**Product:** a floor-mounted, six-axis industrial robot arm for very heavy loads

**Who needs it and why**
- Foundries, forges and heavy-vehicle plants that move castings, axles and frames by crane and by hand.
- They want one machine to pick up a load, turn it over and set it down accurately, all round its base.

**Load and reach**
- Payload 2,400 kg with the gripper, centred on the tool plate's face, held anywhere in the working range.
- Reach 3,760 mm from the turning axis to the wrist centre.

**Motion**
- Base: 180° either way, at 18°/s or faster.
- Arm joints: 10°/s or faster.
- Wrist: tilts the load 100° and spins it 300° either way, at 17°/s or faster.
- Returns to a taught point within ±0.5 mm.

**Size and mass**
- Parked with the arm upright and the forearm level: under 4.5 m high, and no more than 1.5 m behind the turning axis.
- Mass 6,616 kg, the figure given to the foundation planners.

**Must fit**
- Floor: 16 M30 anchors on a 1,620 mm circle, at 36, 45, 54 and 63° from the fore-and-aft line in each quarter.
- Tool plate: 200 mm H7 pilot, twelve M20 threads and one 20 mm dowel hole on a 400 mm circle.
- Our control cabinet, which stands apart: 380 V three-phase supply and up to eight servo drives of 10 kW. Its cables end in two Han 24 B plugs, one for power and one for signals.

**Environment**
- Dusty halls with splashing water: IP54.

**Making it**
- 30 a year.
- We build heavy machinery. At this volume there will be no permanent moulds or dies, and our lathe takes nothing over 400 mm across or 1 m long.

## Design

**What 2,400 kg does at full stretch**

The payload weighs 2,400 × 9.81 = 23.5 kN. The tool plate stands 704 mm beyond the wrist centre, so the load can hang 4.46 m from the turning axis. With the arm's own weight that tilts the base by about 170 kN m, or some 26 kN of pull on the worst anchor.

The wrist centre lies 1,490 mm ahead of the elbow and 330 mm above it, 1,526 mm in a straight line. With the lower arm 85° forward, reach is 630 + 1,610 × sin 85° + 1,526 = 3,760 mm.

The two arm lengths are nearly equal for a reason. A lower arm of 2,150 mm would put the parked robot above 4.5 m. Each extra 100 mm of forearm adds 2.4 kN m of payload moment at the elbow.

**Keeping the elbow drive off the elbow**

The cabinet's 10 kW limit sets the motors. One 48 N m motor through 63:20 gears and a 273:1 reducer gives 48 × 860 × 0.8 = 33 kN m. Each arm joint needs about twice that, so each gets two motors on one collecting gear: 66 kN m, which is also the reducer's start-and-stop rating.

A drive mounted at the elbow fails twice:
- Its reducer and motors weigh 592 kg and would add 592 × 9.81 × 1.604 = 9.3 kN m to a shoulder that already holds about 60.
- The elbow moment is about 70 kN m: 52.5 from the payload (23.54 × 2.23), the rest from wrist and forearm.

So both drives sit at the shoulder, one in each cheek of the turntable. The far one swings the lower arm. The near one turns a crank, and a rear link pulls the forearm's tail. Crank and tail are both 1,222 mm long, so the forearm keeps its angle while the lower arm swings. The crank also carries a counterweight, which brings the drive's load down to an estimated 62 kN m. The weight ends 1,903 mm behind the shoulder, or 1,273 mm behind the turning axis.

**The last few kilonewton-metres on the shoulder**

The lower arm must hold about 69 kN m at full reach, more than its drive gives. A counterweight that gave the same 8.6 kN m as the spring below would need some 880 kg at 1 m, on a robot that is already heavy. The spring balancer weighs about 240 kg without its stand.

Its spring has 36 mm wire and a rate of about 63 N/mm. With the arm 85° forward it is compressed by 361 mm and pulls 22.7 kN on a 380 mm lever: 8.6 kN m. It also helps when the arm leans back, because its line crosses the shoulder at about 16° forward.

**The link's pull**

The controller keeps the crank within 75° behind the lower arm and 65° ahead of it. At 75° the link's lever shrinks to 1,222 × cos 75° = 316 mm, and 70 kN m becomes about 222 kN. The link's pocketed section has some 7,000 mm² and stands about 78 mm off the line between its pins, so tension and bending add up to about 92 N/mm². A 400 N/mm² ductile iron yields at about 250 and bears about ±120 at a notch, so it carries that.

The link runs 205 mm inboard of the middle of the crank's hub, so its pull bends the crank's neck sideways. The neck therefore has 40 mm walls. A roller bearing between crank and lower arm supports the free sides of both.

**A wrist without cables**

Motors in the wrist would need cables through a joint that turns 360° either way. Instead, three 28 N m motors sit at the forearm's rear and drive three concentric shafts. Mitre gears turn the corners, so no cable passes axis 4.

- Axes 4 and 5 give 28 × 939 × 0.8 = 21 kN m. The payload takes 23.54 × 0.704 = 16.6, and the wrist's own weight adds to it.
- Axis 6 gives 28 × 438 × 0.8 = 9.8 kN m.

The price is coupling: turning one wrist axis moves the next, and the controller must cancel it.

**Turning the base**

One motor drives a 100-tooth centre gear through an idler, then a 150:1 reducer: 48 × 750 × 0.8 = 28.8 kN m. The loaded arm has about 70,000 kg m² at full stretch, so it reaches 20°/s in under a second. A crossed-roller slewing ring of 1,190 mm takes the tilting moment, which the reducer should not carry.

**Castings for thirty robots**

The large pieces are hollow, curved and full of bearing seats. As weldments they would be jigged and welded by hand thirty times a year. Sand casting needs only patterns and cores. Twelve pieces are ductile iron, mostly with 12 mm walls, 1° draft and 3 mm to machine off. Seven kinds of housing and cover are aluminium A356.

Flat lids are laser-cut. Gears are case-hardening steel, hobbed, with ground bores. The two 408 mm swivel gears and the 486 mm tool plate don't fit the lathe, so their blanks are flame-cut and milled. The long wrist tubes are sawn from drawn tube.

Motors, reducers, rolling bearings, mitre gears and seals are bought.

**Cables and sealing**

Two sockets on a rear box take the cabinet's plugs. Eight power and eight encoder cables run through the base and up a tube with a 104 mm bore on the turning axis. The tube also keeps them out of the gear grease. The wrist's six cables climb inside the lower arm and round the elbow. Grommets, O-rings, gaskets and lip seals close the openings.

**Building and servicing it**

The turntable goes onto the base with its ring, then the swivel drive and the balancer. Lower arm, crank and link are joined first and slung between the cheeks, and the shoulder reducers are pushed in from outside. Forearm and wrist are built on a bench and pinned on next, and the connector box comes last. Every motor comes out with its pinion on.

**Check against the brief**

- Payload: not yet shown at full stretch. Axis 2 holds about 60 and axis 3 about 62 of 66 kN m, but these are estimates, and the last 6 % must also start the load moving. Both moments have to be worked out from the final weights before release; if axis 3 goes over, its counterweight must grow. The wrist holds: the payload leaves 4.4 of 21 kN m, enough for 640 kg at the tool plate, and the wrist's own moving end is lighter and nearer. A load centred much beyond the tool plate must be lighter.
- Reach: met, 3,760 mm.
- Ranges: met. Base ±180°, tilt ±115°, spin ±360°.
- Speeds: met. Base 20, arm 12, wrist 19°/s or more. The base motor then runs at 2,500 rpm, above its rated 2,000 but below its limit of 3,000. The wrist motors turn at about 2,970 rpm, close to their 3,000 at 400 V; on 380 V, 5 % less, the wrist still does 18°/s.
- Repeatability: to be tested. Play in the swivel gears gives about 0.12 mm at the tool; reducers and bending add to that.
- Parked size: met, about 3.99 m high and 1.27 m to the rear.
- Mass: missed. The assemblies add up to about 7,120 kg, 8 % over. The foundation planners need the new figure. Can their foundation carry the extra 504 kg? If not, the iron castings other than the crank must lose it, at some cost in stiffness.
- Anchors, tool plate, plugs, eight drives and 380 V: met, with sixteen 36 mm holes, the plate's pattern as asked, two Han 24 B sockets and eight motors of 10 kW at most.
- IP54: to be tested. Dust and splashes could follow the balancer's rod into the barrel, so a wiper in the guide bush's flange cleans the rod on its way in. Housings and covers without an O-ring or gasket, such as the swivel gears' housing and lid and the wrist's flat covers, need sealing paste, which isn't in the model yet.
- Volume: met, with sand moulds only.
- Lathe: missed by the two wrist tubes, 1.34 and 1.90 m long. The seats at their ends need a longer grinding machine, ours or a supplier's.

Axes 2 and 3 have polyurethane stops 2.5° past their ranges. Only the controller limits the other axes, and one fault there could tear the base's cables or let the forearm drop with 2.4 t on the plate. Before release, the base, the wrist's tilt and the angle between crank and lower arm need buffered stops too, just past their ranges. The base's must swing along for a few degrees, as a fixed one would keep it from its full circle. This need is missed: the stops' size and place have to be worked out for twice the drives' rated moments, which is 58 kN m at the base, 42 at the tilt and 132 between crank and lower arm, with the moving load on top. The model still lacks these stops, and its iron castings still have their full weight.

Weak spots:
- The lower arm reaches 85° forward, and the forearm its lowest angle, only if the other follows.
- The reducers work near their start-and-stop torque, well above their life rating at 15 rpm. This stays open: their life at 2 to 7 rpm has to be worked out from the real load cycle and proven, and any that falls short must be a size larger.

design.py (build123d, millimetres) builds the pieces and their assembly, and ends with product, the parts list, where each made piece names the folder of its shop programs. Its other words: bodies: what moves as one, the first standing still; joins: how the copies of a body hold; joints: a tree, each at 0 in the pose drawn; loops: pins that close a linkage; couples: gears, screws, belts and cables; springs: their two ends; cables: drawn only; order: each copy with the way it comes from, and how far; show: about six seconds of the product at work; stands: false if it is held, hung or bolted down; mounted: what a wall, door or bench holds; yearly: how many are made in a year; spec: the ratings, loads, sizes and flows of such a product; drives: what moves each axis; tools: tool points with their payload; tolerances: datums, sizes and fits that matter, by piece. Part 1 of 4:

FILE: design.py
"""A six-axis parallelogram robot for 2,400 kg."""

import math
from functools import cache
from typing import NamedTuple

from build123d import *


# ---- Axes
SHOULDER_X, SHOULDER_Z = 630, 1675
ARM_LENGTH = 1610
TAIL_LENGTH = 1222  # the crank is as long
ELBOW_RISE, FOREARM_LENGTH = 330, 1490
FLANGE_REACH = 704
TILT = 2.2  # crank and forearm stand this far nose up
LINK_Y = -120  # plane of crank, rear link and tail
RANGES = {1: (-180, 180), 2: (-50, 85), 3: (-20 + TILT, 120 + TILT), 4: (-360, 360), 5: (-115, 115), 6: (-360, 360)}

# ---- Foundry and fits
WALL, HEAVY_WALL, NECK_WALL = 12, 18, 40
STOCK = 3
DRAFT = 1
PILOT_PLAY, MILLED_PLAY, CASE_PLAY, RING_PLAY = 0.06, 0.15, 0.2, 0.3  # of ground pilots, and of milled ones by size
PRESS = 0.04
SHIM_T = 1
BEARING_GRIP = 0.015  # k5 on the journals
SEAT_GRIP = 0.03  # N7 in the housings
CRANK_GRIP = 0.07  # n6 and P7 at the crank's bearing
HUB_GRIP = 0.03  # off the bores of the keyed wheels that are pressed on

# ---- Base; its foot takes sixteen M30 anchors
FOOT_R, FOOT_FLAT, FOOT_FRONT, FOOT_T = 875, 775, 820, 60
ANCHOR_R, ANCHOR_D, ANCHOR_ANGLES = 810, 36, (36, 45, 54, 63)
PLINTH_R, PLINTH_Z, PLINTH_BACK = 742, 245, -682
BARREL_R, BARREL_Z = 634, 727
DUCT_X, DUCT_W, DUCT_TOP, DUCT_Z, DUCT_D = -779, 220, 460, 350, 130
RING_Z, RING_H, RING_BORE, RING_D = 735, 70, 1000, 1190  # slewing ring
BOX_X, BOX_W, BOX_Z = -943, 560, (17, 523)
SOCKET_Y, SOCKET_Z = -130, (180, 266)
BOARD_SIZE, BOARD_T, BOARD_AT, BOARD_HOLES, BOARD_PLUG = (130, 90), 1.6, (140, 400), (118, 78), (0, -36)
CELL_X, CELL_Y, CELL_HOLDER_PEGS = -22, (24, 2), ((2.75, 6), (49.23, -6))  # Keystone 2460

# ---- Turntable; a stands for the distance from the middle plane
DECK_Z, RIM_R, RIM_Z, SKIRT_R, SKIRT_Z = 850, 760, 812, 660, 663
RIBS, RIB_T = 16, 26
PEDESTAL_R, PEDESTAL_BACK = 720, 61
CHEEK_IN, CHEEK_OUT = 420, 685
DRUM_R, DRUM_A, COLLAR_R = 485, 600, 432
HUB_A, HUB_R, HUB_FLANGE = 400, 290, 34
COVER_A, COVER_R, COVER_PILOT, MOTOR_A = 690, 402, 744, 790
BUFFER_R, BUFFER_ANGLES = {-1: 440, 1: 400}, {-1: (45.5, 232), 1: (94.5, 262.5)}
STOP_PAD = 8
CHEEK_PORT, CHEEK_GLAND, GLAND_D = (260, 1130), (540, 1150), 50  # cable ways

# ---- Swivel drive, laid out along its own x toward the motor
SWIVEL_ANGLE = 227.5
PAN_Z, PAN_TOP, LID_TOP, SWIVEL_MOTOR_Z = 905, 982, 996, 1083
PAN_R, IDLER_CASE_R, PINION_CASE_R = 345, 245, 84
SWIVEL_GEAR_Z, SWIVEL_GEAR_W = 938, 40
TUBE_D, TUBE_BORE, TUBE_Z = 120, 104, (655, 1021)

# ---- Gears: module and teeth
BIG_MODULE, PINION_TEETH, COLLECTOR_TEETH, SWIVEL_TEETH = 4, 20, 63, 100
WRIST_MODULE, CROSS_TEETH, WRIST_IDLER_TEETH = 3, 35, 70
WRIST_TEETH = {4: (21, 73), 5: (21, 73), 6: (32, 73)}  # pinion, gear
BACKLASH = 0.2
MOTOR_OFFSET = BIG_MODULE * (PINION_TEETH + COLLECTOR_TEETH) / 2
IDLER_X = BIG_MODULE * SWIVEL_TEETH
SWIVEL_MOTOR_X = IDLER_X + BIG_MODULE * (SWIVEL_TEETH + PINION_TEETH) / 2
CROSS_X = WRIST_MODULE * (CROSS_TEETH + WRIST_IDLER_TEETH)
WASHER_T = 8
O_RING_SEAT = 1.45  # a corner groove's legs, in cords

# ---- Lower arm, crank, link and their pivots
ARM_BACK, ARM_FRONT, ARM_A, ARM_FLARE = -139, 172, 240, (982, 1362)
EAR_R, EAR_A, FORK_Z = 188, 350, 1205
CAP_R, CAP_T = 190, 30
HATCH_Z, HATCH_SIZE = 884, (300, 166)
CRANK_LOW, CRANK_HIGH, CRANK_HALF, CRANK_END, CRANK_HUB_A = -183, 299, 140, -1335, 250
WEIGHT_R, WEIGHT_A, WEIGHT_WALL = 1903, 430, 45
LINK_BACK, LINK_FRONT, LINK_HALF, LINK_EYE_R, LINK_EYE_HALF = -155, -3, 45, 95, 50
PRONG_IN, PRONG_OUT = 55, 110
PIVOT_CAP_D, PIVOT_CAP_T, PIVOT_SPIGOT = 216, 10, 8

# ---- Balancer
TRUNNION_X, BALANCER_Y = -1080, 342  # from the shoulder
LUG_AT, LUG_R, LUG_GAP, LUG_T = (-365, -104), 62, 48, 30
BARREL_OUT, BARREL_ENDS, TRUNNION_A, STAND_A = 226, (-365, 410), 260, 306
ROD_D, ROD_END_LENGTH, PISTON_X, PISTON_D, PISTON_T = 60, 130, -300, 400, 25
SPRING_D, SPRING_WIRE, SPRING_COILS, SPRING_FREE, SPRING_SEAT = 380, 36, 6.5, 760, 385
STAND_Z, STAND_R = 858, 730

# ---- Forearm, from the elbow
FOREARM_A, FOREARM_BACK, FOREARM_FRONT, FOREARM_BARREL_R = 230, -529, 745, 339
PLATE_X, PLATE_HALF, PLATE_LOW, GEAR_CASE_D, GEAR_CASE_RISE = -567, 207, -206, 392, 22
WRIST_MOTOR_ANGLES = {4: 324, 5: 216, 6: 90}
WRIST_GEAR_X, WRIST_GEAR_W = {4: -456, 5: -484, 6: -512}, 24
SHAFT_D = {4: 80, 5: 55, 6: 30}
BULKHEAD_X = -400
ROLL_X = 982  # output face of the axis 4 reducer

# ---- Wrist, from its centre
NECK_R, NECK_FLANGE_R, NECK_FLANGE_T, HEAD_R, HEAD_FAR, HEAD_FRONT = 159, 247, 56, 160, 128, 165
WRIST_DRUM_R, WRIST_DRUM_A, PITCH_A = 292, (170, 320), 345
FORK_HUB_R, FORK_R, FORK_A, FORK_CREASE, FORK_NOSE_R = 250, 218, (375, 440), 277, 500
SIDE_COVER_END = FORK_CREASE - 18
BLOCK_BACK, BLOCK_FAR, BLOCK_SEAT = 248, 135, 450
GEAR_ARM_R, GEAR_ARM_NOSE, GEAR_ARM_Y, LID_T = 247, (387, 185), 237, 8
CROSS_SEAT, CROSS_GEAR_Y, CROSS_GEAR_W = (87, 165), 176, 28
FLANGE_D, FLANGE_T, FLANGE_PILOT_H = 486, 52, 7.5
TOOL_CIRCLE, TOOL_PILOT_D = 400, 200  # laid out as in ISO 9409-1, whose sizes end at 250


# ---- Harness
class Cable(NamedTuple):
    d: float
    u: float  # its place in the bundle
    v: float


POWER_D, ENCODER_D, PORT_D = 14, 8, 100
TRUNK_BUNDLE = [*(Cable(POWER_D, 17 * (k % 4 - 1.5), 17 * (k // 4) - 2) for k in range(8)), *(Cable(ENCODER_D, 10 * (k - 3.5), -17) for k in range(8))]
CHEEK_BUNDLE = [Cable(d, u, v) for d, v in ((POWER_D, 6), (ENCODER_D, -9)) for u in (9, -9)]
WRIST_BUNDLE = [Cable(d, u, v) for d, v in ((POWER_D, 7), (ENCODER_D, -8)) for u in (-17, 0, 17)]


# ---- Bought units
class Reducer(NamedTuple):
    """Output face at z = 0, input toward +z."""
    ratio: int
    kg: int
    output: float
    pilot: float
    nose: float
    body: float
    flange: float
    flange_z: tuple
    length: float
    case_bolts: tuple  # radius, count, thread
    output_bolts: tuple


SWIVEL_REDUCER = Reducer(150, 270, 470, 300, 30, 520, 600, (130, 190), 200, (280, 16, 16), (195, 12, 20))
SHOULDER_REDUCER = Reducer(273, 500, 560, 380, 25, 620, 720, (200, 260), 270, (335, 20, 20), (240, 24, 20))
ROLL_REDUCER = Reducer(270, 230, 470, 300, 42, 520, 590, (162, 226), 242, (275, 16, 16), (195, 12, 20))
PITCH_REDUCER = Reducer(270, 190, 440, 280, 45, 470, 544, (80, 140), 205, (252, 16, 16), (180, 12, 20))
TOOL_REDUCER = Reducer(192, 130, 316, 200, 45, 382, 446, (152, 202), 227, (207, 16, 12), (130, 12, 16))
PILOT_H = 8
SWIVEL_Z = 700  # output face of the axis 1 reducer


class Motor(NamedTuple):
    """Flange face at z = 0, body toward +z, plugs toward +x."""
    side: float
    length: float
    cap: tuple
    pilot: float
    circle: float
    shaft: float
    plug_z: float
    newton_metres: float
    kg: int


BIG_MOTOR = Motor(222, 398, (115, 60), 200, 235, 42, 325, 48, 46)
WRIST_MOTOR = Motor(176, 300, (96, 50), 114.3, 200, 35, 186, 28, 26)
MOTOR_FLANGE_T, MOTOR_SHOULDER, MOTOR_SHAFT = 20, 5, 80


class Mitre(NamedTuple):
    """Cone apex at the origin, hub toward +z."""
    module: float
    teeth: int
    face: float
    bore: float
    hub: float
    front: float
    back: float


BIG_MITRE = Mitre(5, 30, 28, 55, 100, 80, 133)
SMALL_MITRE = Mitre(4, 20, 17, 30, 60, 32, 79.5)

BEARINGS = {  # bore, outside, width, kg
    "3208": (40, 80, 30, 0.6), "6016": (80, 125, 22, 0.9), "6024": (120, 180, 28, 2.1), "6206": (30, 62, 16, 0.2),
    "6211": (55, 100, 21, 0.6), "6308": (40, 90, 23, 0.6), "NCF1856V": (280, 350, 33, 7.1),
    "32016": (80, 125, 29, 1.3), "32030": (150, 225, 48, 6.4)}
NEEDLE = (30, 40, 20)
KEYS = {30: (8, 3.3), 35: (10, 3.3), 42: (12, 3.3), 55: (8, 3.3), 60: (18, 4.4), 80: (8, 3.3), 160: (20, 4.9)}  # DIN 6885 sections: width, depth in the hub; the thin-walled 55, 80 and 160 take smaller keys than its table
KEY_W, KEY_H, KEY_SUNK, KEY_LENGTH = 8, 7, 4, 22
PITCH = {3: 0.5, 4: 0.7, 5: 0.8, 6: 1, 8: 1.25, 10: 1.5, 12: 1.75, 16: 2, 20: 2.5, 36: 4, 45: 3}
CLEARANCE = {3: 3.4, 4: 4.5, 5: 5.5, 6: 6.6, 8: 9, 10: 11, 12: 13.5, 16: 17.5, 20: 22}
COUNTERBORE = {6: 11, 8: 15, 10: 18, 12: 20, 16: 26, 20: 33}
ADD, CUT, KEEP = Mode.ADD, Mode.SUBTRACT, Mode.INTERSECT


# ---- Planes and patterns
def level(z, x=0, y=0):
    return Plane((x, y, z), (1, 0, 0), (0, 0, 1))


def side(y, x=0, z=0, way=-1):
    """Square to y, looking out along way."""
    return Plane((x, y, z), (1, 0, 0), (0, way, 0))


def end(x, y=0, z=0, way=1):
    """Square to x, looking out along way; its own y is up."""
    return Plane((x, y, z), (0, way, 0), (way, 0, 0))


def polar(r, degrees):
    return r * math.cos(math.radians(degrees)), r * math.sin(math.radians(degrees))


def circle_of(r, count, start=None):
    start = 180 / count if start is None else start
    return [polar(r, start + 360 * k / count) for k in range(count)]


def corners(u, v):
    return [(-u, -v), (u, -v), (u, v), (-u, v)]


def mirrored(points):
    """The points, and their images in the u axis in reverse order."""
    return [*points, *((p[0], -p[1], *p[2:]) for p in reversed(points) if p[1])]


# ---- Sketches and the features made from them
def outline(points):
    """A sketch through corners (u, v); a third number rounds that corner."""
    area = sum(a[0] * b[1] - a[1] * b[0] for a, b in zip(points, [*points[1:], points[0]]))
    face = Face(Wire.make_polygon([p[:2] for p in (points if area > 0 else points[::-1])]))
    for u, v, r in (p for p in points if len(p) == 3 and p[2] > 0):
        face = face.fillet_2d(r, [face.vertices().sort_by_distance((u, v, 0))[0]])
    return face


def rectangle(u0, u1, v0, v1, r=0):
    return outline([(u0, v0, r), (u1, v0, r), (u1, v1, r), (u0, v1, r)])


def disc(r, u=0, v=0):
    return Face(Wire.make_circle(r, Plane((u, v, 0))))


def oblong(width, length, u=0, v=0):
    """A round-ended pad that stands along v."""
    straight = (length - width) / 2
    return merged(rectangle(u - width / 2, u + width / 2, v - straight, v + straight), disc(width / 2, u, v - straight), disc(width / 2, u, v + straight))


def merged(first, *more):
    return first.fuse(*more).clean().face()


def common(a, b):
    return (a & b).faces()[0]


def inset(sketch, by):
    return Face(sketch.outer_wire().offset_2d(-by)) if by else sketch


def prism(sketch, at, start, stop, draft=0, mode=ADD):
    """Extrudes the sketch along the plane's normal from start to stop; with draft it narrows on the way."""
    rise = Vector(0, 0, abs(stop - start))
    sketch = sketch if sketch.normal_at().Z > 0 else -sketch
    solid = Solid.extrude_taper(sketch, rise, draft) if draft else Solid.extrude(sketch, rise)
    add(at.offset(start).location * (solid if stop > start else solid.mirror(Plane.XY)), mode=mode)


def turned(profile, at=Plane.XY, mode=ADD):
    """Revolves corners (radius, height) about the plane's normal."""
    revolve(Plane(at.origin, at.x_dir, -at.y_dir) * outline(profile), Axis(at.origin, at.z_dir), mode=mode)


def rod(d, at, start, stop, mode=ADD):
    add(Solid.make_cylinder(d / 2, abs(stop - start), at.offset(min(start, stop))), mode=mode)


def stepped(steps, bore=0, lead=0.5):
    """The profile of a turned piece from (diameter, from, to) steps, its ends chamfered."""
    profile = [(d / 2, z) for d, *ends in steps for z in ends]
    (r0, z0), (r1, z1), r = profile[0], profile[-1], bore / 2
    outside = [(r0 - lead, z0), (r0, z0 + lead), *profile[1:-1], (r1, z1 - lead), (r1 - lead, z1)]
    return outside + ([(r + lead, z1), (r, z1 - lead), (r, z0 + lead), (r + lead, z0)] if bore else [(0, z1), (0, z0)])


# ---- Machined features. Each lies on a plane that looks out of the piece, and gives the solids that it takes away.
def swept(profile, at):
    return Solid.revolve(Plane(at.origin, at.x_dir, -at.y_dir) * outline(profile), 360, Axis(at.origin, at.z_dir))


class Facing(NamedTuple):
    at: Plane
    d: float
    inner: float = 0
    rise: float = STOCK

    def waste(self):
        return [swept([(self.inner / 2, 0), (self.d / 2, 0), (self.d / 2, self.rise + 1), (self.inner / 2, self.rise + 1)], self.at)]


class Flat(NamedTuple):
    at: Plane
    points: list
    rise: float = STOCK

    def waste(self):
        return [Solid.extrude(self.at * outline(self.points), self.at.z_dir * (self.rise + 1))]


class Bore(NamedTuple):
    """Fine-bored to H7 up to 100 mm; above that circle-milled, and ground where it is a fit.
    cored: the cut begins at this diameter, inside the cored hole; lead: the chamfer at its mouth, large where it holds an O-ring."""
    at: Plane
    d: float
    depth: float
    cored: float = 0
    lead: float = 1
    ground: bool = False

    def waste(self):
        r = self.d / 2
        mouth = [(r, -self.lead), (r + self.lead, 0)] if self.lead else [(r, 0)]
        return [swept([(self.cored / 2, -self.depth), (r, -self.depth), *mouth, (self.cored / 2, 0)], self.at)]


def bearing_seat(at, bearing, cored, depth=None, grip=SEAT_GRIP):
    return Bore(at, bearing[1] - grip, depth or bearing[2], cored, ground=bearing[1] > 100)


def reducer_seat(at, reducer, depth):
    return Bore(at, reducer.body + CASE_PLAY, depth, reducer.body - 4 * STOCK)


class Spigot(NamedTuple):
    """Stands on the plane, which is faced out to the diameter out; its top is faced in to inner."""
    at: Plane
    d: float
    height: float
    out: float
    inner: float = 0
    ground: bool = False

    def waste(self):
        r, h, top = self.d / 2, self.height, self.height + STOCK + 1
        return [swept([(r, 0), (self.out / 2, 0), (self.out / 2, top), (self.inner / 2, top), (self.inner / 2, h), (r - 1, h), (r, h - 1)], self.at)]


def reducer_pilot(at, reducer, out, inner, height=PILOT_H, ground=False):
    """It is ground where nothing stands in the wheel's way."""
    return Spigot(at, reducer.pilot - (PILOT_PLAY if ground else MILLED_PLAY), height, out, inner, ground)


class Slot(NamedTuple):
    """Round-ended, along the plane's y."""
    at: Plane
    width: float
    length: float
    depth: float

    def waste(self):
        return [Solid.extrude(self.at * oblong(self.width, self.length), self.at.z_dir * -self.depth)]


class Holes(NamedTuple):
    """kind: "tap" (depth is the thread's), "clear", "countersunk", "plain" or "ream". sink: depth of the counterbore."""
    at: Plane
    points: list
    size: float
    depth: float
    kind: str = "clear"
    sink: float = 0

    @property
    def drill(self):
        if self.kind == "tap":
            return round(self.size - PITCH[self.size] + 0.01, 1)
        return CLEARANCE[self.size] if self.kind in ("clear", "countersunk") else self.size

    @property
    def drilled(self):
        return self.depth + (3 * PITCH[self.size] if self.kind == "tap" else 0)

    def waste(self):
        r, mouth = self.drill / 2, [(self.drill / 2, 0)]
        if self.kind == "tap":
            mouth = [(r, -self.depth), (self.size / 2, -self.depth), (self.size / 2, 0)]
        elif self.kind == "countersunk":
            mouth = [(r, r - 1.13 * self.size), (1.13 * self.size, 0)]
        elif self.sink:
            mouth = [(r, -self.sink), (COUNTERBORE[self.size] / 2, -self.sink), (COUNTERBORE[self.size] / 2, 0)]
        hole = swept([(0, -self.drilled), (r, -self.drilled), *mouth, (0, 0)], Plane.XY)
        return [self.at.location * Pos(u, v) * hole for u, v in self.points]

    def seats(self):
        """Where the screws' heads bear."""
        return [self.at.location * Pos(u, v, -self.sink) for u, v in self.points]

    def threads(self):
        return [{"male": False, "d": self.size, "pitch": PITCH[self.size], "from": tuple(p.position), "to": tuple((p * Pos(0, 0, -self.depth)).position)} for p in self.seats()]


def machine(*features):
    add([solid for feature in features for solid in feature.waste()], mode=CUT)


def machined(skin, room, features):
    """A casting: its skin less its cored room, then the machined features."""
    with BuildPart() as piece:
        add(skin)
        if room:
            add(room, mode=CUT)
        machine(*features)
    return piece.part


def bolts(pattern):
    radius, count, size = pattern
    return circle_of(radius, count), size


# ======== Base
RING_INNER_BOLTS, RING_OUTER_BOLTS = circle_of(523, 24), circle_of(572, 24)
DUCT_BOLTS, EARTH_BOLT = corners(82, 72), (88, 0)
BASE_RING_HOLES = Holes(-level(RING_Z - 35), RING_INNER_BOLTS, 16, 40, "countersunk")
BASE_CUTS = [
    Flat(-level(0), corners(900, 900)),
    Holes(-level(0), [(u * x, v * y) for x, y in (polar(ANCHOR_R, a) for a in ANCHOR_ANGLES) for u, v in corners(1, 1)], ANCHOR_D, FOOT_T + 2, "plain"),
    BASE_RING_HOLES,
    Spigot(level(RING_Z), RING_BORE - RING_PLAY, PILOT_H, 1110, 940),
    reducer_pilot(level(SWIVEL_Z), SWIVEL_REDUCER, 500, 110),
    Bore(level(SWIVEL_Z + PILOT_H), 150, 12, 120),
    Holes(level(SWIVEL_Z), *bolts(SWIVEL_REDUCER.output_bolts), 46, "tap"),
    Flat(end(DUCT_X, z=DUCT_Z, way=-1), [(-125, -105), (125, -105), (125, 125), (-125, 125)]),
    Holes(end(DUCT_X, z=DUCT_Z, way=-1), [*DUCT_BOLTS, EARTH_BOLT], 10, 22, "tap")]


def duct_section(by):
    half, top = DUCT_W / 2 - by, DUCT_TOP - by
    return outline([(-half - 7, FOOT_T - 1 + by), (half + 7, FOOT_T - 1 + by), (half, top - 30), (half - 30, top), (30 - half, top), (-half, top - 30)])


@cache
def base_skin():
    with BuildPart() as skin:
        turned([(0, FOOT_T - 1), (PLINTH_R + 20, FOOT_T - 1), (PLINTH_R + 4, 115), (PLINTH_R, PLINTH_Z, 4), (700, PLINTH_Z), (BARREL_R + 7, 312),
                (BARREL_R + 5, 392), (BARREL_R + 2, 395), (BARREL_R - 4, BARREL_Z), (552, BARREL_Z), (549, RING_Z + STOCK), (504, RING_Z + STOCK),
                (503, RING_Z + PILOT_H + STOCK), (480, RING_Z + PILOT_H + STOCK), (455, SWIVEL_Z - 10), (246, SWIVEL_Z - 10), (243, SWIVEL_Z + STOCK),
                (154, SWIVEL_Z + STOCK), (153, SWIVEL_Z + PILOT_H + STOCK), (0, SWIVEL_Z + PILOT_H + STOCK)])
        prism(outline([(PLINTH_BACK - 4, 0), (PLINTH_BACK + 2, 330), (-800, 330), (-800, 0)]), side(0), -400, 400, mode=CUT)
        prism(common(disc(FOOT_R), rectangle(-FOOT_FLAT, FOOT_FRONT, -FOOT_FLAT, FOOT_FLAT)), Plane.XY, -STOCK, FOOT_T, DRAFT)
        for angle in (45, 90, 135, 225, 270, 315):
            toe = FOOT_FLAT - 3 if angle % 90 == 0 else 788
            for gusset in ([(735, FOOT_T - 1), (toe, FOOT_T - 1), (PLINTH_R + 6, 182), (735, 186)], [(640, PLINTH_Z - 5), (716, PLINTH_Z - 5), (662, 298), (640, 298)]):
                prism(outline(gusset), Plane(Rot(90, angle, 0)), -21, 21)
        prism(rectangle(690, FOOT_FRONT - 2, -190, 190, 6), Plane.XY, FOOT_T - 1, 197, DRAFT)  # transport lug
        prism(duct_section(0), Plane.YZ, DUCT_X + 4, -600)
        prism(rectangle(-106, 106, DUCT_Z - 95, DUCT_Z + 86, 14), Plane.YZ, DUCT_X - STOCK, DUCT_X + 5)
    return skin.part


@cache
def base_room():
    with BuildPart() as room:
        turned([(0, -40), (PLINTH_R - 5, -40), (PLINTH_R - 5, 80), (PLINTH_R - 13, 232), (694, 232), (BARREL_R - 6, 306), (BARREL_R - 16, BARREL_Z - 14), (560, BARREL_Z - 14),
                (545, RING_Z - 35), (501, RING_Z - 35), (485, RING_Z - 28), (465, SWIVEL_Z - 23), (246, SWIVEL_Z - 23), (228, SWIVEL_Z - 36), (160, SWIVEL_Z - 36), (140, SWIVEL_Z - 16), (64, SWIVEL_Z - 16), (64, 750), (0, 750)])
        prism(outline([(PLINTH_BACK + 10, -50), (PLINTH_BACK + 15, 330), (-800, 330), (-800, -50)]), side(0), -400, 400, mode=CUT)
        prism(rectangle(650, FOOT_FRONT - 18, -175, 175, 6), Plane.XY, -40, 183)
        prism(rectangle(-190, 190, -FOOT_FLAT - 20, FOOT_FLAT + 20), Plane.XY, -40, 12)  # drains under the foot
        prism(duct_section(WALL + 1), Plane.YZ, DUCT_X + 18, -580)
        rod(DUCT_D, end(DUCT_X, z=DUCT_Z), -30, 30)
    return room.part


def make_base():
    return machined(base_skin(), base_room(), BASE_CUTS)


BOX_LID_BOLTS = [(y, z) for y in (-262, -87, 87, 262) for z in (33, 191, 349, 507) if abs(y) > 100 or z in (33, 507)]
GASKET_SEAT, GASKET_W, GASKET_T, GASKET_DEPTH = (-251, 251, 47, 493), 12, 3, 2
BOX_WALL = 8
BOX_HOLES = Holes(end(DUCT_X - 3 - BOX_WALL, z=DUCT_Z, way=-1), [*DUCT_BOLTS, EARTH_BOLT], 10, 15)
BOX_CUTS = [
    Flat(end(BOX_X, way=-1), [(-300, 0), (300, 0), (300, 540), (-300, 540)]),
    Holes(end(BOX_X, way=-1), BOX_LID_BOLTS, 6, 15, "tap"),
    Flat(end(BOX_X + GASKET_DEPTH, way=-1), [(GASKET_SEAT[u], GASKET_SEAT[v], 10) for u, v in ((0, 2), (1, 2), (1, 3), (0, 3))], STOCK + GASKET_DEPTH),
    BOX_HOLES,
    Flat(end(DUCT_X, z=DUCT_Z), corners(125, 115))]


def box_body(by):
    prism(rectangle(BOX_X + 2 + by, DUCT_X - 3 - by, by - BOX_W / 2, BOX_W / 2 - by, 8), Plane.XY, BOX_Z[0] + by, BOX_Z[1] - by)
    for x0, x1, y0, y1, top in ((-903, -784, -255, -20, 625), (-878, -784, 20, 255, 636)):  # hoods that a user drills for hose and cable glands
        prism(rectangle(x0 + by, x1 - by, y0 + by, y1 - by, 8), Plane.XY, BOX_Z[1] - 20, top - by, DRAFT)


@cache
def connector_box_skin():
    with BuildPart() as skin:
        box_body(0)
        prism(rectangle(-BOX_W / 2 + 2, BOX_W / 2 - 2, BOX_Z[0] + 2, BOX_Z[1] - 2, 8), Plane.YZ, BOX_X - STOCK, BOX_X + 12)
        prism(rectangle(-106, 106, DUCT_Z - 95, DUCT_Z + 95, 14), Plane.YZ, DUCT_X - 4, DUCT_X + STOCK)
        for way in (-1, 1):  # side wings that close the gap to the plinth
            prism(rectangle(DUCT_X - 8, PLINTH_BACK - 6, way * (BOX_W / 2 - 10), way * (BOX_W / 2 - 2)), Plane.XY, FOOT_T + 4, 408)
            prism(rectangle(DUCT_X - 8, PLINTH_BACK - 6, way * (BOX_W / 2 - 55), way * (BOX_W / 2 - 4)), Plane.XY, 400, 408)
    return skin.part


@cache
def connector_box_room():
    with BuildPart() as room:
        box_body(BOX_WALL)
        prism(inset(rectangle(*GASKET_SEAT, 24), GASKET_W + 3), Plane.YZ, BOX_X - 30, BOX_X + 20)
        for y, z in BOX_LID_BOLTS:
            prism(rectangle(y - 19, y + 19, z - 19, z + 19, 6), Plane.YZ, BOX_X, BOX_X + 24, mode=CUT)
        rod(TUBE_BORE, end(DUCT_X, z=DUCT_Z), -30, 30)
    return room.part


def make_connector_box():
    return machined(connector_box_skin(), connector_box_room(), BOX_CUTS)


BOX_LID_T, SOCKET_CUTOUT, SOCKET_BOLTS = 4, (108, 36), corners(65, 16)  # Han 24 B panel cut-out
BOX_LID_HOLES = [
    Holes(level(BOX_LID_T), BOX_LID_BOLTS, 6, 5),
    Holes(level(BOX_LID_T), [(-SOCKET_Y + u, z + v) for z in SOCKET_Z for u, v in SOCKET_BOLTS], 4, 6, "tap"),
    Holes(level(BOX_LID_T), [(-BOARD_AT[0] + u, BOARD_AT[1] + v) for u, v in corners(BOARD_HOLES[0] / 2, BOARD_HOLES[1] / 2)], 4.2, 5, "plain")]


def box_lid_sketch():
    with BuildSketch() as lid:
        with Locations((0, sum(BOX_Z) / 2)):
            RectangleRounded(BOX_W - 4, BOX_Z[1] - BOX_Z[0] - 4, 8)
        with Locations(*((-SOCKET_Y, z) for z in SOCKET_Z)):
            RectangleRounded(*SOCKET_CUTOUT, 3, mode=CUT)
    return lid.sketch


def make_box_lid():
    with BuildPart() as lid:
        extrude(box_lid_sketch(), BOX_LID_T)
        machine(*BOX_LID_HOLES)
    return lid.part


def make_battery_board():
    with BuildPart() as board:
        with BuildSketch():
            Rectangle(*BOARD_SIZE)
            with GridLocations(*BOARD_HOLES, 2, 2):
                Circle(1.6, mode=CUT)
            with Locations(*((CELL_X + u, y + v) for y in CELL_Y for u, v in CELL_HOLDER_PEGS)):
                Circle(1.32, mode=CUT)
        extrude(amount=BOARD_T)
    return board.part


# ======== Turntable
PAN_BOLTS = [polar(324, a) for a in (60, 100, 140, 180, 220, 260, 300)]
STAND_BOLTS = [polar(680, a) for a in (122, 133, 146, 160, 170, 94)]
SWIVEL_SEAT_Z = SWIVEL_Z + SWIVEL_REDUCER.flange_z[0]
PAN_PILOT = SWIVEL_REDUCER.flange + 4
COVER_BOLTS = circle_of(388, 16)
swivel_plane = Plane(Rot(0, 0, SWIVEL_ANGLE))


def cheek(a, way):
    return side(way * a, SHOULDER_X, SHOULDER_Z, way)


def buffer_holes(way):
    """The stop screws stand on the cheeks' inner faces, just past the ends of axes 2 and 3."""
    points = [polar(BUFFER_R[way], way * angle) for angle in BUFFER_ANGLES[way]]
    return Holes(-cheek(CHEEK_IN - STOP_PAD, way), points, 36, 62, "tap")


def plug_hole(way):
    return Holes(level(SHOULDER_Z + COLLAR_R + 6, SHOULDER_X, way * 642), [(0, 0)], 20, 26, "tap")


TURNTABLE_PAD = -level(DECK_Z - 18, 440)  # the casting is fed here
TURNTABLE_CUTS = [
    Facing(TURNTABLE_PAD, 90),
    Facing(-level(RING_Z + RING_H - PILOT_H), 1256, 1170),
    Bore(-level(RING_Z + RING_H - PILOT_H), RING_D + RING_PLAY, PILOT_H, 1085),
    Holes(-level(RING_Z + RING_H), RING_OUTER_BOLTS, 16, 30, "tap"),
    Flat(level(STAND_Z), [(41, 590), (41, 760), (-770, 760), (-770, 20), (-620, 20), (-400, 400)]),
    Facing(level(PAN_Z), 700, 580),
    Bore(level(PAN_Z), PAN_PILOT, PAN_Z - SWIVEL_SEAT_Z, 505),
    reducer_seat(level(SWIVEL_SEAT_Z), SWIVEL_REDUCER, 37),
    Holes(level(SWIVEL_SEAT_Z), *bolts(SWIVEL_REDUCER.case_bolts), 40, "tap"),
    Holes(swivel_plane.offset(PAN_Z), PAN_BOLTS, 10, 27, "tap"),
    Holes(level(STAND_Z), STAND_BOLTS, 20, 36, "tap"),
    *(cut for way in (-1, 1) for cut in (
        Facing(cheek(COVER_A, way), 2 * COVER_R + 14, 720),
        Bore(cheek(COVER_A, way), COVER_PILOT, 30, COVER_PILOT - 4 * STOCK, 5 * O_RING_SEAT),
        Facing(cheek(DRUM_A, way), 725, 600),
        reducer_seat(cheek(DRUM_A, way), SHOULDER_REDUCER, 42),
        Holes(cheek(DRUM_A, way), *bolts(SHOULDER_REDUCER.case_bolts), 46, "tap"),
        Holes(cheek(COVER_A, way), COVER_BOLTS, 10, 32, "tap"),
        buffer_holes(way), plug_hole(way)))]


def pedestal(by):
    """Both cheeks under their drums and the cross beam between them, shrunk by a wall."""
    with BuildPart() as body:
        flank = outline([(PEDESTAL_BACK, 978), (700, 978), (700, 1000), (860, 1215), (975, 1410), (SHOULDER_X, 1671), (98, 1671), (PEDESTAL_BACK, 1635)])
        prism(inset(flank, by), side(0), by - CHEEK_OUT, CHEEK_OUT - by)
        for way in (-1, 1):
            chin = Plane((380, way * CHEEK_OUT, 980), z_dir=(0.553, way * 0.33, -0.765))
            heel = Plane((165, way * CHEEK_OUT, 0), z_dir=(-0.36, way * 0.933, 0))
            for facet in (chin, heel):
                split(bisect_by=facet.offset(-by), keep=Keep.BOTTOM)
        foot = outline(mirrored([(800, CHEEK_OUT - 8 - by), (165, CHEEK_OUT - 8 - by), (PEDESTAL_BACK + by, CHEEK_OUT - 48 - by)]))
        prism(common(disc(PEDESTAL_R - by), foot), Plane.XY, DECK_Z - (by == 0), 1035)
        gap = outline([(0, 800), (400 + by, 800), (400 + by, 1130 - by), (1100, 1130 - by), (1100, 1800), (0, 1800)])
        prism(gap, side(0), -CHEEK_IN - by, CHEEK_IN + by, mode=CUT)
    return body.part


def sector(r0, r1, a0, a1):
    return common((disc(r1) - disc(r0)).faces()[0], outline([(0, 0), polar(2 * r1, a0), polar(2 * r1, (a0 + a1) / 2), polar(2 * r1, a1)]))


@cache
def turntable_skin():
    seat, under = RING_Z + RING_H, DECK_Z - 13
    with BuildPart() as skin:
        turned([(257, 795), (257, SWIVEL_SEAT_Z + STOCK), (299, SWIVEL_SEAT_Z + STOCK), (299, PAN_Z + STOCK), (PAN_R - 2, PAN_Z + STOCK), (PAN_R, DECK_Z),
                (RIM_R, DECK_Z, 4), (RIM_R, RIM_Z), (RIM_R - 13, RIM_Z), (RIM_R - 15, under), (SKIRT_R + 2, under), (SKIRT_R - 1, SKIRT_Z), (SKIRT_R - 11, SKIRT_Z),
                (SKIRT_R - 14, under), (618, under), (612, seat - PILOT_H - STOCK), (592, seat - PILOT_H - STOCK), (592, seat - STOCK), (550, seat - STOCK), (546, under),
                (322, under), (304, 795)])
        rib = outline([(SKIRT_R - 5, under + 1), (RIM_R - 4, under + 1), (RIM_R - 4, 790), (SKIRT_R + 18, SKIRT_Z - 3), (SKIRT_R - 5, SKIRT_Z - 3)])
        dog = rectangle(SKIRT_R - 5, RIM_R - 4, 632, under + 1)
        for k in range(RIBS):
            sketch = dog if k in (1, RIBS - 1) else rectangle(SKIRT_R - 5, RIM_R - 4, SKIRT_Z + 8, under + 1) if k == RIBS // 2 else rib
            if k:
                prism(sketch, Plane(Rot(90, 360 * k / RIBS, 0)), -RIB_T / 2, RIB_T / 2)
        for angle in (-11, 11):  # inner pair of dogs; no pin meets them, and the controller alone limits axis 1
            prism(dog, Plane(Rot(90, angle, 0)), -RIB_T / 2, RIB_T / 2)
        prism(sector(640, STAND_R + 4, 87, 177), Plane.XY, DECK_Z - 1, STAND_Z + STOCK)
        for x, y in STAND_BOLTS:
            rod(56, level(0, x, y), RIM_Z - 4, DECK_Z - 2)
        prism(disc(38), TURNTABLE_PAD, -6, STOCK, 3)
        add(pedestal(0))
        for way in (-1, 1):
            turned([(0, CHEEK_IN), (DRUM_R, CHEEK_IN, 6), (DRUM_R, DRUM_A, 8), (COLLAR_R, DRUM_A), (COLLAR_R, CHEEK_OUT - 4), (COLLAR_R - 5, CHEEK_OUT + 1), (COVER_R + 3, CHEEK_OUT + 1),
                    (COVER_R + 2, COVER_A + STOCK), (0, COVER_A + STOCK)], cheek(0, way))
            drum = cheek(0, -1)
            prism(rectangle(-29, 29, COLLAR_R - 8, COLLAR_R + 6), drum, -way * (DRUM_A - 1), -way * (CHEEK_OUT - 2))  # grease boss
            prism(outline([(470, -38), (494, -42), (487, -125), (460, -118)]), drum, -way * 450, -way * 570)  # zero mark pad
            prism(outline([(-464, 257), (-400, 257), (-437, 96)]), drum, -way * 470, -way * (DRUM_A + 8))  # sling lug
            for seat in buffer_holes(way).seats():
                prism(disc(45), Plane(seat), -STOP_PAD - 1, 0, 10)
    return skin.part


@cache
def turntable_room():
    with BuildPart() as room:
        add(pedestal(WALL))
        for way in (-1, 1):
            at = cheek(0, way)
            turned([(0, 560), (360, 560), (372, DRUM_A - 13), (COLLAR_R, DRUM_A - 13), (COLLAR_R, 700), (0, 700)], at, CUT)
            turned([(0, CHEEK_IN - 30), (325, CHEEK_IN - 30), (325, CHEEK_IN + WALL), (DRUM_R - WALL, CHEEK_IN + WALL), (DRUM_R - WALL, DRUM_A - 13), (372, DRUM_A - 13), (360, 560),
                    (307, 560), (307, DRUM_A + STOCK), (360, DRUM_A + STOCK), (364, DRUM_A), (COLLAR_R - WALL, DRUM_A), (COLLAR_R - WALL, 663), (369, 663), (369, 730), (0, 730)], at)
            for seat in buffer_holes(way).seats():
                rod(96, Plane(seat), -85, 1 - STOP_PAD - WALL, CUT)
                rod(52, Plane(seat), CHEEK_IN - STOP_PAD - DRUM_A, -84, CUT)  # ties the stop's boss to the outer wall
                rod(24, Plane(seat), -60, 30)
            rod(GLAND_D, side(0, *CHEEK_PORT, way), CHEEK_IN - 30, CHEEK_IN + 30)
            rod(GLAND_D, side(0, *CHEEK_GLAND, way), CHEEK_OUT - 30, CHEEK_OUT + 30)
    return room.part


def make_turntable():
    return machined(turntable_skin(), turntable_room(), TURNTABLE_CUTS)


# ======== Swivel gear housing
PAN_LID_BOLTS = [(IDLER_X + u, v) for u, v in (polar(IDLER_CASE_R - 15, a) for a in (52, 78, 104, -104, -78, -52))]
PAN_DOWELS = [polar(324, a) for a in (80, 280)]
PAN_FLOOR, IDLER_SEAT_Z = 931, 934
PAN_CUTS = [
    Spigot(-level(PAN_Z), PAN_PILOT - RING_PLAY, PILOT_H, 704, 560),
    Flat(level(PAN_TOP), [(-370, -370), (750, -370), (750, 370), (-370, 370)]),
    Facing(level(IDLER_SEAT_Z, IDLER_X), 90),
    Bore(level(IDLER_SEAT_Z, IDLER_X), 30, 8, lead=0.5),
    Holes(level(IDLER_SEAT_Z - 8, IDLER_X), [(0, 0)], 12, 24, "tap"),
    Holes(level(PAN_TOP), PAN_BOLTS, 10, 85),
    Holes(level(PAN_TOP), PAN_LID_BOLTS, 8, 18, "tap"),
    Holes(level(PAN_TOP), PAN_DOWELS, 10, 14, "ream")]


def gear_case_plan(centre, idler, pinion):
    return merged(disc(centre), disc(idler, IDLER_X), disc(pinion, SWIVEL_MOTOR_X))


@cache
def gear_pan_skin():
    with BuildPart() as skin:
        prism(gear_case_plan(PAN_R, IDLER_CASE_R, PINION_CASE_R), Plane.XY, PAN_TOP + STOCK, PAN_FLOOR - WALL, DRAFT)
        turned([(0, PAN_FLOOR), (PAN_R - 2, PAN_FLOOR), (PAN_R - 3, PAN_Z - STOCK), (306, PAN_Z - STOCK), (305, PAN_Z - PILOT_H - STOCK), (288, PAN_Z - PILOT_H - STOCK), (286, PAN_FLOOR - WALL), (0, PAN_FLOOR - WALL)])
        prism(disc(PINION_CASE_R - 1.5, SWIVEL_MOTOR_X), Plane.XY, PAN_FLOOR, 893, DRAFT)
        prism(disc(26, IDLER_X), Plane.XY, PAN_FLOOR, 891, 3)
    return skin.part


@cache
def gear_pan_room():
    with BuildPart() as room:
        prism(gear_case_plan(PAN_R - 13, IDLER_CASE_R - 13, PINION_CASE_R - 13), Plane.XY, PAN_TOP + 30, PAN_FLOOR, DRAFT)
        turned([(298, PAN_FLOOR + 1), (301, PAN_Z + 10), (PAN_R - 17, PAN_Z + 10), (PAN_R - 16, PAN_FLOOR + 1)])
        for x, y in PAN_BOLTS + PAN_DOWELS + PAN_LID_BOLTS:
            rod(26 if x < IDLER_X / 2 else 22, level(0, x, y), PAN_Z, PAN_TOP + STOCK, CUT)
        prism(disc(56, SWIVEL_MOTOR_X), Plane.XY, PAN_FLOOR + 1, 905, 3)
        prism(disc(100), Plane.XY, PAN_FLOOR + 1, 880, 3)
        prism(disc(40, IDLER_X), Plane.XY, PAN_FLOOR - 1, IDLER_SEAT_Z + STOCK, 3, CUT)
    return room.part


def make_gear_pan():
    return machined(gear_pan_skin(), gear_pan_room(), PAN_CUTS)


def motor_bolts(motor):
    return circle_of(motor.circle / 2, 4)


def motor_seat(motor, at, depth, through, cored):
    return [Bore(at, motor.pilot + MILLED_PLAY, depth, cored), Holes(at, motor_bolts(motor), 12, through + 6, "tap")]


swivel_motor_plane = Plane(Pos(SWIVEL_MOTOR_X, 0, SWIVEL_MOTOR_Z) * Rot(0, 0, 10))
LID_LONG_HOLES = Holes(level(LID_TOP), PAN_BOLTS, 10, 18, sink=4)
LID_SHORT_HOLES = Holes(level(LID_TOP), PAN_LID_BOLTS, 8, 18, sink=4)
LID_PLUG = Holes(level(1004, -215), [(0, 0)], 12, 16, "tap")
GEAR_LID_CUTS = [
    Flat(-level(PAN_TOP), [(-370, -370), (750, -370), (750, 370), (-370, 370)]),
    Holes(-level(PAN_TOP, *PAN_DOWELS[0]), [(0, 0)], 10, 16, "ream"),
    Slot(-level(PAN_TOP, *PAN_DOWELS[1]), 10.05, 14, 13),  # takes the second dowel whatever their distance
    Facing(swivel_motor_plane, 330, 120),
    *motor_seat(BIG_MOTOR, swivel_motor_plane, 6, 24, 130),
    Facing(level(TUBE_Z[1]), 190, 100),
    Bore(level(TUBE_Z[1]), TUBE_D, 30, TUBE_D - 4 * STOCK),
    LID_LONG_HOLES, LID_SHORT_HOLES, LID_PLUG]


@cache
def gear_lid_skin():
    with BuildPart() as skin:
        prism(gear_case_plan(PAN_R, IDLER_CASE_R, PINION_CASE_R), Plane.XY, PAN_TOP - STOCK, LID_TOP, DRAFT)
        turned([(0, LID_TOP - 1), (302, LID_TOP - 1), (298, 1010), (262, 1010), (258, 1004), (174, 1004), (170, 1016), (92, 1016), (90, TUBE_Z[1] + STOCK), (0, TUBE_Z[1] + STOCK)])
        prism(rectangle(IDLER_X - 45, SWIVEL_MOTOR_X - 30, -62, 62, 12), Plane.XY, LID_TOP - 1, 1052, 2)  # hump over the idler's pin
        turned([(0, LID_TOP - 1), (PINION_CASE_R - 1, LID_TOP - 1), (PINION_CASE_R - 1, 1005), (108, 1048), (108, 1062), (0, 1062)], level(0, SWIVEL_MOTOR_X))
        prism(rectangle(-113, 113, -113, 113, 10), swivel_motor_plane, -24, STOCK)
        for y in (-1, 1):  # ribs under the motor's flange
            for x in (-46, -22):
                prism(outline([(y * 60, 1062), (y * 112, 1062), (y * 112, 1040), (y * 78, LID_TOP - 1), (y * 60, LID_TOP - 1)]), Plane.YZ, SWIVEL_MOTOR_X + x - 5, SWIVEL_MOTOR_X + x + 5)
    return skin.part


@cache
def gear_lid_room():
    with BuildPart() as room:
        turned([(0, 950), (294, 950), (290, 992), (165, 992), (160, 1003), (80, 1003), (78, 993), (TUBE_D / 2 - STOCK, 993), (TUBE_D / 2 - STOCK, 1050), (0, 1050)])
        prism(rectangle(IDLER_X - 33, SWIVEL_MOTOR_X - 30, -49, 49, 8), Plane.XY, 950, 1040, 2)
        turned([(0, 950), (68, 950), (68, 1008), (92, 1050), (70, 1062), (70, 1110), (0, 1110)], level(0, SWIVEL_MOTOR_X))
    return room.part


def make_gear_lid():
    return machined(gear_lid_skin(), gear_lid_room(), GEAR_LID_CUTS)


CABLE_TUBE = stepped([(TUBE_D - 0.1, TUBE_Z[0], TUBE_Z[1] - 36), (TUBE_D + 3 * PRESS, TUBE_Z[1] - 30, TUBE_Z[1]), (132, TUBE_Z[1], TUBE_Z[1] + 8)], TUBE_BORE, 1.5)


def spun(profile):
    with BuildPart() as piece:
        turned(profile)
    return piece.part


def make_cable_tube():
    return spun(CABLE_TUBE)


# ======== Shoulder cover; z is the distance from the middle plane
cover_motor_planes = [level(MOTOR_A, x) for x in (-MOTOR_OFFSET, MOTOR_OFFSET)]
COVER_HOLES = Holes(level(COVER_A + 32), COVER_BOLTS, 10, 36, sink=11)
COVER_CUTS = [
    Spigot(-level(COVER_A), COVER_PILOT - RING_PLAY, 14, 2 * COVER_R + 10, 700),
    Facing(level(MOTOR_A), 706),
    *(cut for at in cover_motor_planes for cut in motor_seat(BIG_MOTOR, at, 6, 22, 140)),
    COVER_HOLES]


@cache
def shoulder_cover_skin():
    with BuildPart() as skin:
        turned([(0, MOTOR_A + STOCK), (342, MOTOR_A + STOCK), (345, MOTOR_A - 2), (346, MOTOR_A - 12), (357, MOTOR_A - 12, 4), (359, COVER_A + 32), (COVER_R - 1, COVER_A + 32, 3), (COVER_R, COVER_A - STOCK),
                (376, COVER_A - STOCK), (375, COVER_A - 14 - STOCK), (360, COVER_A - 14 - STOCK), (358, COVER_A + 12), (346, COVER_A + 22), (343, MOTOR_A - 30), (333, MOTOR_A - 22), (0, MOTOR_A - 22)])
        for at in cover_motor_planes:
            prism(disc(76), at, -23, STOCK + 1, 2, CUT)
    return skin.part


def make_shoulder_cover():
    return machined(shoulder_cover_skin(), None, COVER_CUTS)


# ======== Lower arm, from the shoulder
CRANK_BEARING = BEARINGS["NCF1856V"]
ELBOW_BEARING, PIVOT_BEARING = BEARINGS["32030"], BEARINGS["32016"]
CAP_BOLTS, PIVOT_BOLTS = circle_of(132, 8), circle_of(82, 6)
HATCH_BOLTS = corners(HATCH_SIZE[0] / 2 - 16, HATCH_SIZE[1] / 2 - 16)
LUG_FAR = BALANCER_Y + LUG_GAP / 2 + LUG_T
ROD_PIN_D = 50
HARNESS_X = 15
ARM_ROOT = 400  # heavy walls up to here
hatch_plane = end(ARM_BACK - 1, z=HATCH_Z, way=-1)


def hub_cuts(way):
    """Where a shoulder reducer's output bears."""
    at = side(way * HUB_A, way=way)
    return [reducer_pilot(at, SHOULDER_REDUCER, 2 * HUB_R - 10, 340), Holes(at, *bolts(SHOULDER_REDUCER.output_bolts), HUB_FLANGE + 6, "tap")]


lug_way = Vector(*LUG_AT).normalized().rotate(Axis.Z, 50)
ROD_PIN_LOCK = Holes(Plane((LUG_AT[0], LUG_FAR - LUG_GAP - 1.5 * LUG_T, LUG_AT[1]), (0, 1, 0), (lug_way.X, 0, lug_way.Y)).offset(LUG_R + 1), [(0, 0)], 10, 43, "tap")
ARM_CUTS = [
    *hub_cuts(1),
    Bore(side(LUG_FAR, *LUG_AT, 1), ROD_PIN_D, LUG_GAP + 2 * LUG_T + 3, 0, 0.5),
    ROD_PIN_LOCK,
    Facing(side(-ARM_A), 420, 320),
    bearing_seat(side(-ARM_A), CRANK_BEARING, 324, grip=CRANK_GRIP),
    *(cut for way in (-1, 1) for cut in (
        Facing(side(way * EAR_A, z=ARM_LENGTH, way=way), 2 * EAR_R + 6, 200),
        bearing_seat(side(way * EAR_A, z=ARM_LENGTH, way=way), ELBOW_BEARING, ELBOW_BEARING[1] - 4 * STOCK, 98),
        Holes(side(way * EAR_A, z=ARM_LENGTH, way=way), CAP_BOLTS, 12, 24, "tap"))),
    Flat(hatch_plane, corners(HATCH_SIZE[0] / 2 + 14, HATCH_SIZE[1] / 2 + 14)),
    Holes(hatch_plane, HATCH_BOLTS, 6, 20, "tap")]


def arm_column(by):
    """Column and ears, drafted both ways from the middle plane."""
    back = [(-196, 170), (-148, 461), (ARM_BACK, 555), (ARM_BACK + 7, 592), (ARM_BACK, 630), (ARM_BACK, 1000), (ARM_BACK + 6, 1040), (ARM_BACK, 1085), (ARM_BACK, ARM_LENGTH)]
    front = [(ARM_FRONT, ARM_LENGTH), (ARM_FRONT, 585, 400), (210, 445), (262, 100)]
    flank = inset(merged(outline(back + front), disc(HUB_R), disc(EAR_R + 4, 0, ARM_LENGTH)), by)
    half = [(-320, ARM_A - by), (ARM_FLARE[0], ARM_A - by), (ARM_FLARE[1], EAR_A - 3 - by), (1900, EAR_A - 3 - by)]
    with BuildPart() as column:
        for way in (-1, 1):
            prism(flank, side(0), 0, way * EAR_A, DRAFT)
        prism(outline([(y, z) for z, y in mirrored(half)]), Plane.YZ, -400, 400, mode=KEEP)
        prism(rectangle(-ARM_A - by, ARM_A + by, FORK_Z - by, 2000, 40 + by), Plane.YZ, -400, 400, mode=CUT)
    return column.part

@cache
def lower_arm_skin():
    with BuildPart() as skin:
        add(arm_column(0))
        turned([(0, ARM_A - 10), (HUB_R - 5, ARM_A - 10), (HUB_R - 8, HUB_A + STOCK), (194, HUB_A + STOCK), (193, HUB_A + PILOT_H + STOCK), (0, HUB_A + PILOT_H + STOCK)], side(0, way=1))
        prism(disc(205), side(0), ARM_A - 1, ARM_A + STOCK)
        reach, angle = math.hypot(*LUG_AT), math.degrees(math.atan2(LUG_AT[1], LUG_AT[0]))
        lug = merged(disc(LUG_R, reach), outline(mirrored([(reach + 8, LUG_R - 1), (250, LUG_R + 18)]))).rotate(Axis.Z, angle)
        for y in (LUG_FAR, LUG_FAR - LUG_GAP - LUG_T):  # the balancer's lugs
            prism(lug, side(y), 0, LUG_T)
        prism(outline([(-27, 520), (-27, 554), (17, 585), (82, 585), (112, 547), (66, 470), (0, 470)]), side(0), ARM_A - 1, ARM_A + 9, 10)  # zero mark boss
        for way in (-1, 1):
            prism(disc(EAR_R - 4), side(0, z=ARM_LENGTH, way=way), EAR_A - 4, EAR_A + STOCK)
        prism(rectangle(-HATCH_SIZE[0] / 2, HATCH_SIZE[0] / 2, -HATCH_SIZE[1] / 2, HATCH_SIZE[1] / 2, 12), hatch_plane, -8, STOCK)
    return skin.part


@cache
def lower_arm_room():
    inner = HUB_A - HUB_FLANGE
    with BuildPart() as room:
        add(arm_column(WALL))
        prism(rectangle(-400, 400, -400, 400), Plane.XY, -400, ARM_ROOT, mode=CUT)
        add(arm_column(HEAVY_WALL))
        turned([(0, -300), (165, -300), (165, -ARM_A + CRANK_BEARING[2] + 10), (0, -ARM_A + CRANK_BEARING[2] + 10)], side(0, way=1))
        turned([(165, -300), (198, -300), (192, -ARM_A + CRANK_BEARING[2] + 10), (165, -ARM_A + CRANK_BEARING[2] + 10)], side(0, way=1), CUT)
        turned([(0, 200), (HUB_R - 21, 200), (HUB_R - 23, inner), (205, inner), (175, inner + 18), (175, HUB_A + 40), (0, HUB_A + 40)], side(0, way=1))
        prism(outline([(0, 0), polar(460, 178), polar(460, 250), polar(460, 328)]), side(0), -135, -5)  # the harness swings in this slot
        rod(PORT_D, level(FORK_Z, HARNESS_X), -40, 30)
        prism(rectangle(-115, 115, -50, 50, 25), hatch_plane, -40, 30)
        for way in (-1, 1):
            at, r = side(0, z=ARM_LENGTH, way=way), ELBOW_BEARING[1] / 2
            turned([(0, ARM_A), (r + 18, ARM_A), (r + 15, EAR_A - 48), (150, EAR_A - 36), (150, EAR_A), (0, EAR_A)], at, CUT)
            turned([(0, ARM_A - 30), (r + 4, ARM_A - 30), (r + 4, EAR_A - 97), (r - STOCK, EAR_A - 94), (r - STOCK, EAR_A + 40), (0, EAR_A + 40)], at)
    return room.part


def make_lower_arm():
    return machined(lower_arm_skin(), lower_arm_room(), ARM_CUTS)


HATCH_T = 6
HATCH_HOLES = Holes(level(HATCH_T), HATCH_BOLTS, 6, HATCH_T + 1, "countersunk")


def hatch_sketch():
    return rectangle(-HATCH_SIZE[0] / 2, HATCH_SIZE[0] / 2, -HATCH_SIZE[1] / 2, HATCH_SIZE[1] / 2, 12)


def make_arm_hatch():
    with BuildPart() as hatch:
        extrude(hatch_sketch(), HATCH_T)
        machine(HATCH_HOLES)
    return hatch.part


ELBOW_SPIGOT = 20
ELBOW_CAP_HOLES = Holes(level(CAP_T), CAP_BOLTS, 12, CAP_T + 4, sink=13)
ELBOW_CAP_CUTS = [Spigot(-level(0), ELBOW_BEARING[1] - RING_PLAY, ELBOW_SPIGOT - SHIM_T, 2 * CAP_R + 10, 190), ELBOW_CAP_HOLES]


@cache
def elbow_cap_skin():
    r = ELBOW_BEARING[1] / 2
    with BuildPart() as skin:
        turned([(0, CAP_T), (CAP_R - 0.6, CAP_T, 3), (CAP_R, -STOCK), (r + 4, -STOCK), (r + STOCK, SHIM_T - ELBOW_SPIGOT - STOCK), (r - 9, SHIM_T - ELBOW_SPIGOT - STOCK), (r - 12, CAP_T - 14, 8), (0, CAP_T - 14)])
    return skin.part


def make_elbow_cap():
    return machined(elbow_cap_skin(), None, ELBOW_CAP_CUTS)


ELBOW_SEAT_D, ELBOW_SEAT, ELBOW_COLLAR_D = 140, 64, 180
ELBOW_COLLAR = EAR_A - ELBOW_SPIGOT - ELBOW_BEARING[2] - FOREARM_A
ELBOW_PIN = stepped([(ELBOW_SEAT_D + 2 * PRESS, -ELBOW_SEAT, 0), (ELBOW_COLLAR_D, 0, ELBOW_COLLAR - 4), (172, ELBOW_COLLAR - 4, ELBOW_COLLAR),
                     (ELBOW_BEARING[0] + PRESS, ELBOW_COLLAR, ELBOW_COLLAR + ELBOW_BEARING[2])], 100, 1)


def make_elbow_pin():
    return spun(ELBOW_PIN)


# ======== Pivots of the rear link and the balancer
PIVOT_CAP = stepped([(PIVOT_BEARING[1] - RING_PLAY, SHIM_T - PIVOT_SPIGOT, 0), (PIVOT_CAP_D, 0, PIVOT_CAP_T)], lead=1)
PIVOT_CAP_RECESS = (113, 4)
PIVOT_CAP_HOLES = Holes(level(PIVOT_CAP_T), PIVOT_BOLTS, 8, PIVOT_CAP_T + 2, "countersunk")
PIVOT_RING_A = PRONG_OUT - PIVOT_SPIGOT - PIVOT_BEARING[2]
LINK_PIN = stepped([(PIVOT_BEARING[0] + PRESS, PIVOT_SPIGOT - PRONG_OUT, PRONG_OUT - PIVOT_SPIGOT)], lead=1)
LINK_SPACER = stepped([(100, 0, PIVOT_RING_A - LINK_EYE_HALF - 3), (93, PIVOT_RING_A - LINK_EYE_HALF - 3, PIVOT_RING_A - LINK_EYE_HALF)], PIVOT_BEARING[0] + 0.1)
TRUNNION_SEAT_D, TRUNNION_SEAT = 70, 36
TRUNNION_COLLAR = STAND_A - PIVOT_SPIGOT - PIVOT_BEARING[2] - TRUNNION_A
# The collar closes the bearing's seat but for a gap full of grease.
TRUNNION = stepped([(TRUNNION_SEAT_D + 2 * PRESS, -TRUNNION_SEAT, 0), (PIVOT_BEARING[1] - 1, 0, TRUNNION_COLLAR - 2), (93, TRUNNION_COLLAR - 2, TRUNNION_COLLAR),
                    (PIVOT_BEARING[0] + 2 * BEARING_GRIP, TRUNNION_COLLAR, TRUNNION_COLLAR + PIVOT_BEARING[2])], lead=1)


def make_pivot_cap():
    with BuildPart() as cap:
        turned(PIVOT_CAP)
        rod(PIVOT_CAP_RECESS[0], level(SHIM_T - PIVOT_SPIGOT), 0, PIVOT_CAP_RECESS[1], CUT)
        machine(PIVOT_CAP_HOLES)
    return cap.part


def make_link_pin():
    return spun(LINK_PIN)


def make_link_spacer():
    return spun(LINK_SPACER)


def make_trunnion():
    return spun(TRUNNION)


def prong(way):
    return side(LINK_Y + way * PRONG_OUT, -TAIL_LENGTH, way=way)


def pivot_cuts(at, depth, face=PIVOT_CAP_D + 24):
    return [Facing(at, face, 100), bearing_seat(at, PIVOT_BEARING, PIVOT_BEARING[1] - 4 * STOCK, depth), Holes(at, PIVOT_BOLTS, 8, 18, "tap")]


# ======== Crank with its counterweight, from the shoulder
CRANK_NECK = -740
CRANK_PAD = side(LINK_Y + CRANK_HALF + 4, -1450, 200, 1)  # the casting is fed here
CRANK_CUTS = [
    Facing(CRANK_PAD, 80),
    *hub_cuts(-1),
    Spigot(side(-ARM_A, way=1), CRANK_BEARING[0] + CRANK_GRIP, CRANK_BEARING[2], 330, 220),
    *(cut for way in (-1, 1) for cut in pivot_cuts(prong(way), PRONG_OUT - PRONG_IN + 2, PIVOT_CAP_D + 4))]


def crank_beam(by):
    near, far = LINK_Y - CRANK_HALF, LINK_Y + CRANK_HALF
    flank = outline([(-150, CRANK_LOW), (-150, -25), (-1279, CRANK_HIGH), (CRANK_END - 80, CRANK_HIGH - 3), (CRANK_END - 80, CRANK_LOW)])
    plan = outline([(-100, -HUB_A + 4), (-480, -HUB_A + 4), (-622, near), (-1500, near), (-1500, far), (-790, far), (-500, -CRANK_HUB_A), (-100, -CRANK_HUB_A)])
    with BuildPart() as beam:
        prism(inset(flank, by), side(0), -60, 450)
        prism(inset(plan, by), Plane.XY, -400, 400, mode=KEEP)
        if not by:
            chamfer([e for e in beam.edges() if all(f.normal_at().X > -0.99 for f in beam.faces() if e in f.edges()) and abs(e.tangent_at().Z) < 0.5 and -1400 < e.center().X < -250 and abs(e.tangent_at().X) > 0.5], 8)
    return beam.part


def counterweight(by):
    near, far = LINK_Y - CRANK_HALF, LINK_Y + CRANK_HALF
    flank = common(disc(WEIGHT_R), outline([(CRANK_END, CRANK_LOW + 2), (CRANK_END, CRANK_HIGH - 4), (-1390, CRANK_HIGH + 1), (-2000, CRANK_HIGH + 3), (-2000, CRANK_LOW - 9), (-1390, CRANK_LOW - 6)]))
    plan = outline([(-1200, near + 2), (CRANK_END, near + 2), (-1372, near - 30), (-1392, near - 32), (-1605, -WEIGHT_A), (-2100, -WEIGHT_A + 14), (-2100, far + 2), (-1200, far + 2)])
    with BuildPart() as weight:
        prism(inset(flank, by), side(0), -60, 480)
        prism(inset(plan, by), Plane.XY, -400, 400, mode=KEEP)
    return weight.part


def link_way(by, mode):
    """The link swings 75 degrees forward and 65 back in this slot."""
    slot = outline([(-660, 400), (-660, 112), (-TAIL_LENGTH + 130, -125), (-TAIL_LENGTH - 150, -140), (-2000, 88), (-2000, 400)])
    prism(inset(slot, -by), side(LINK_Y), -PRONG_IN - by, PRONG_IN + by, mode=mode)
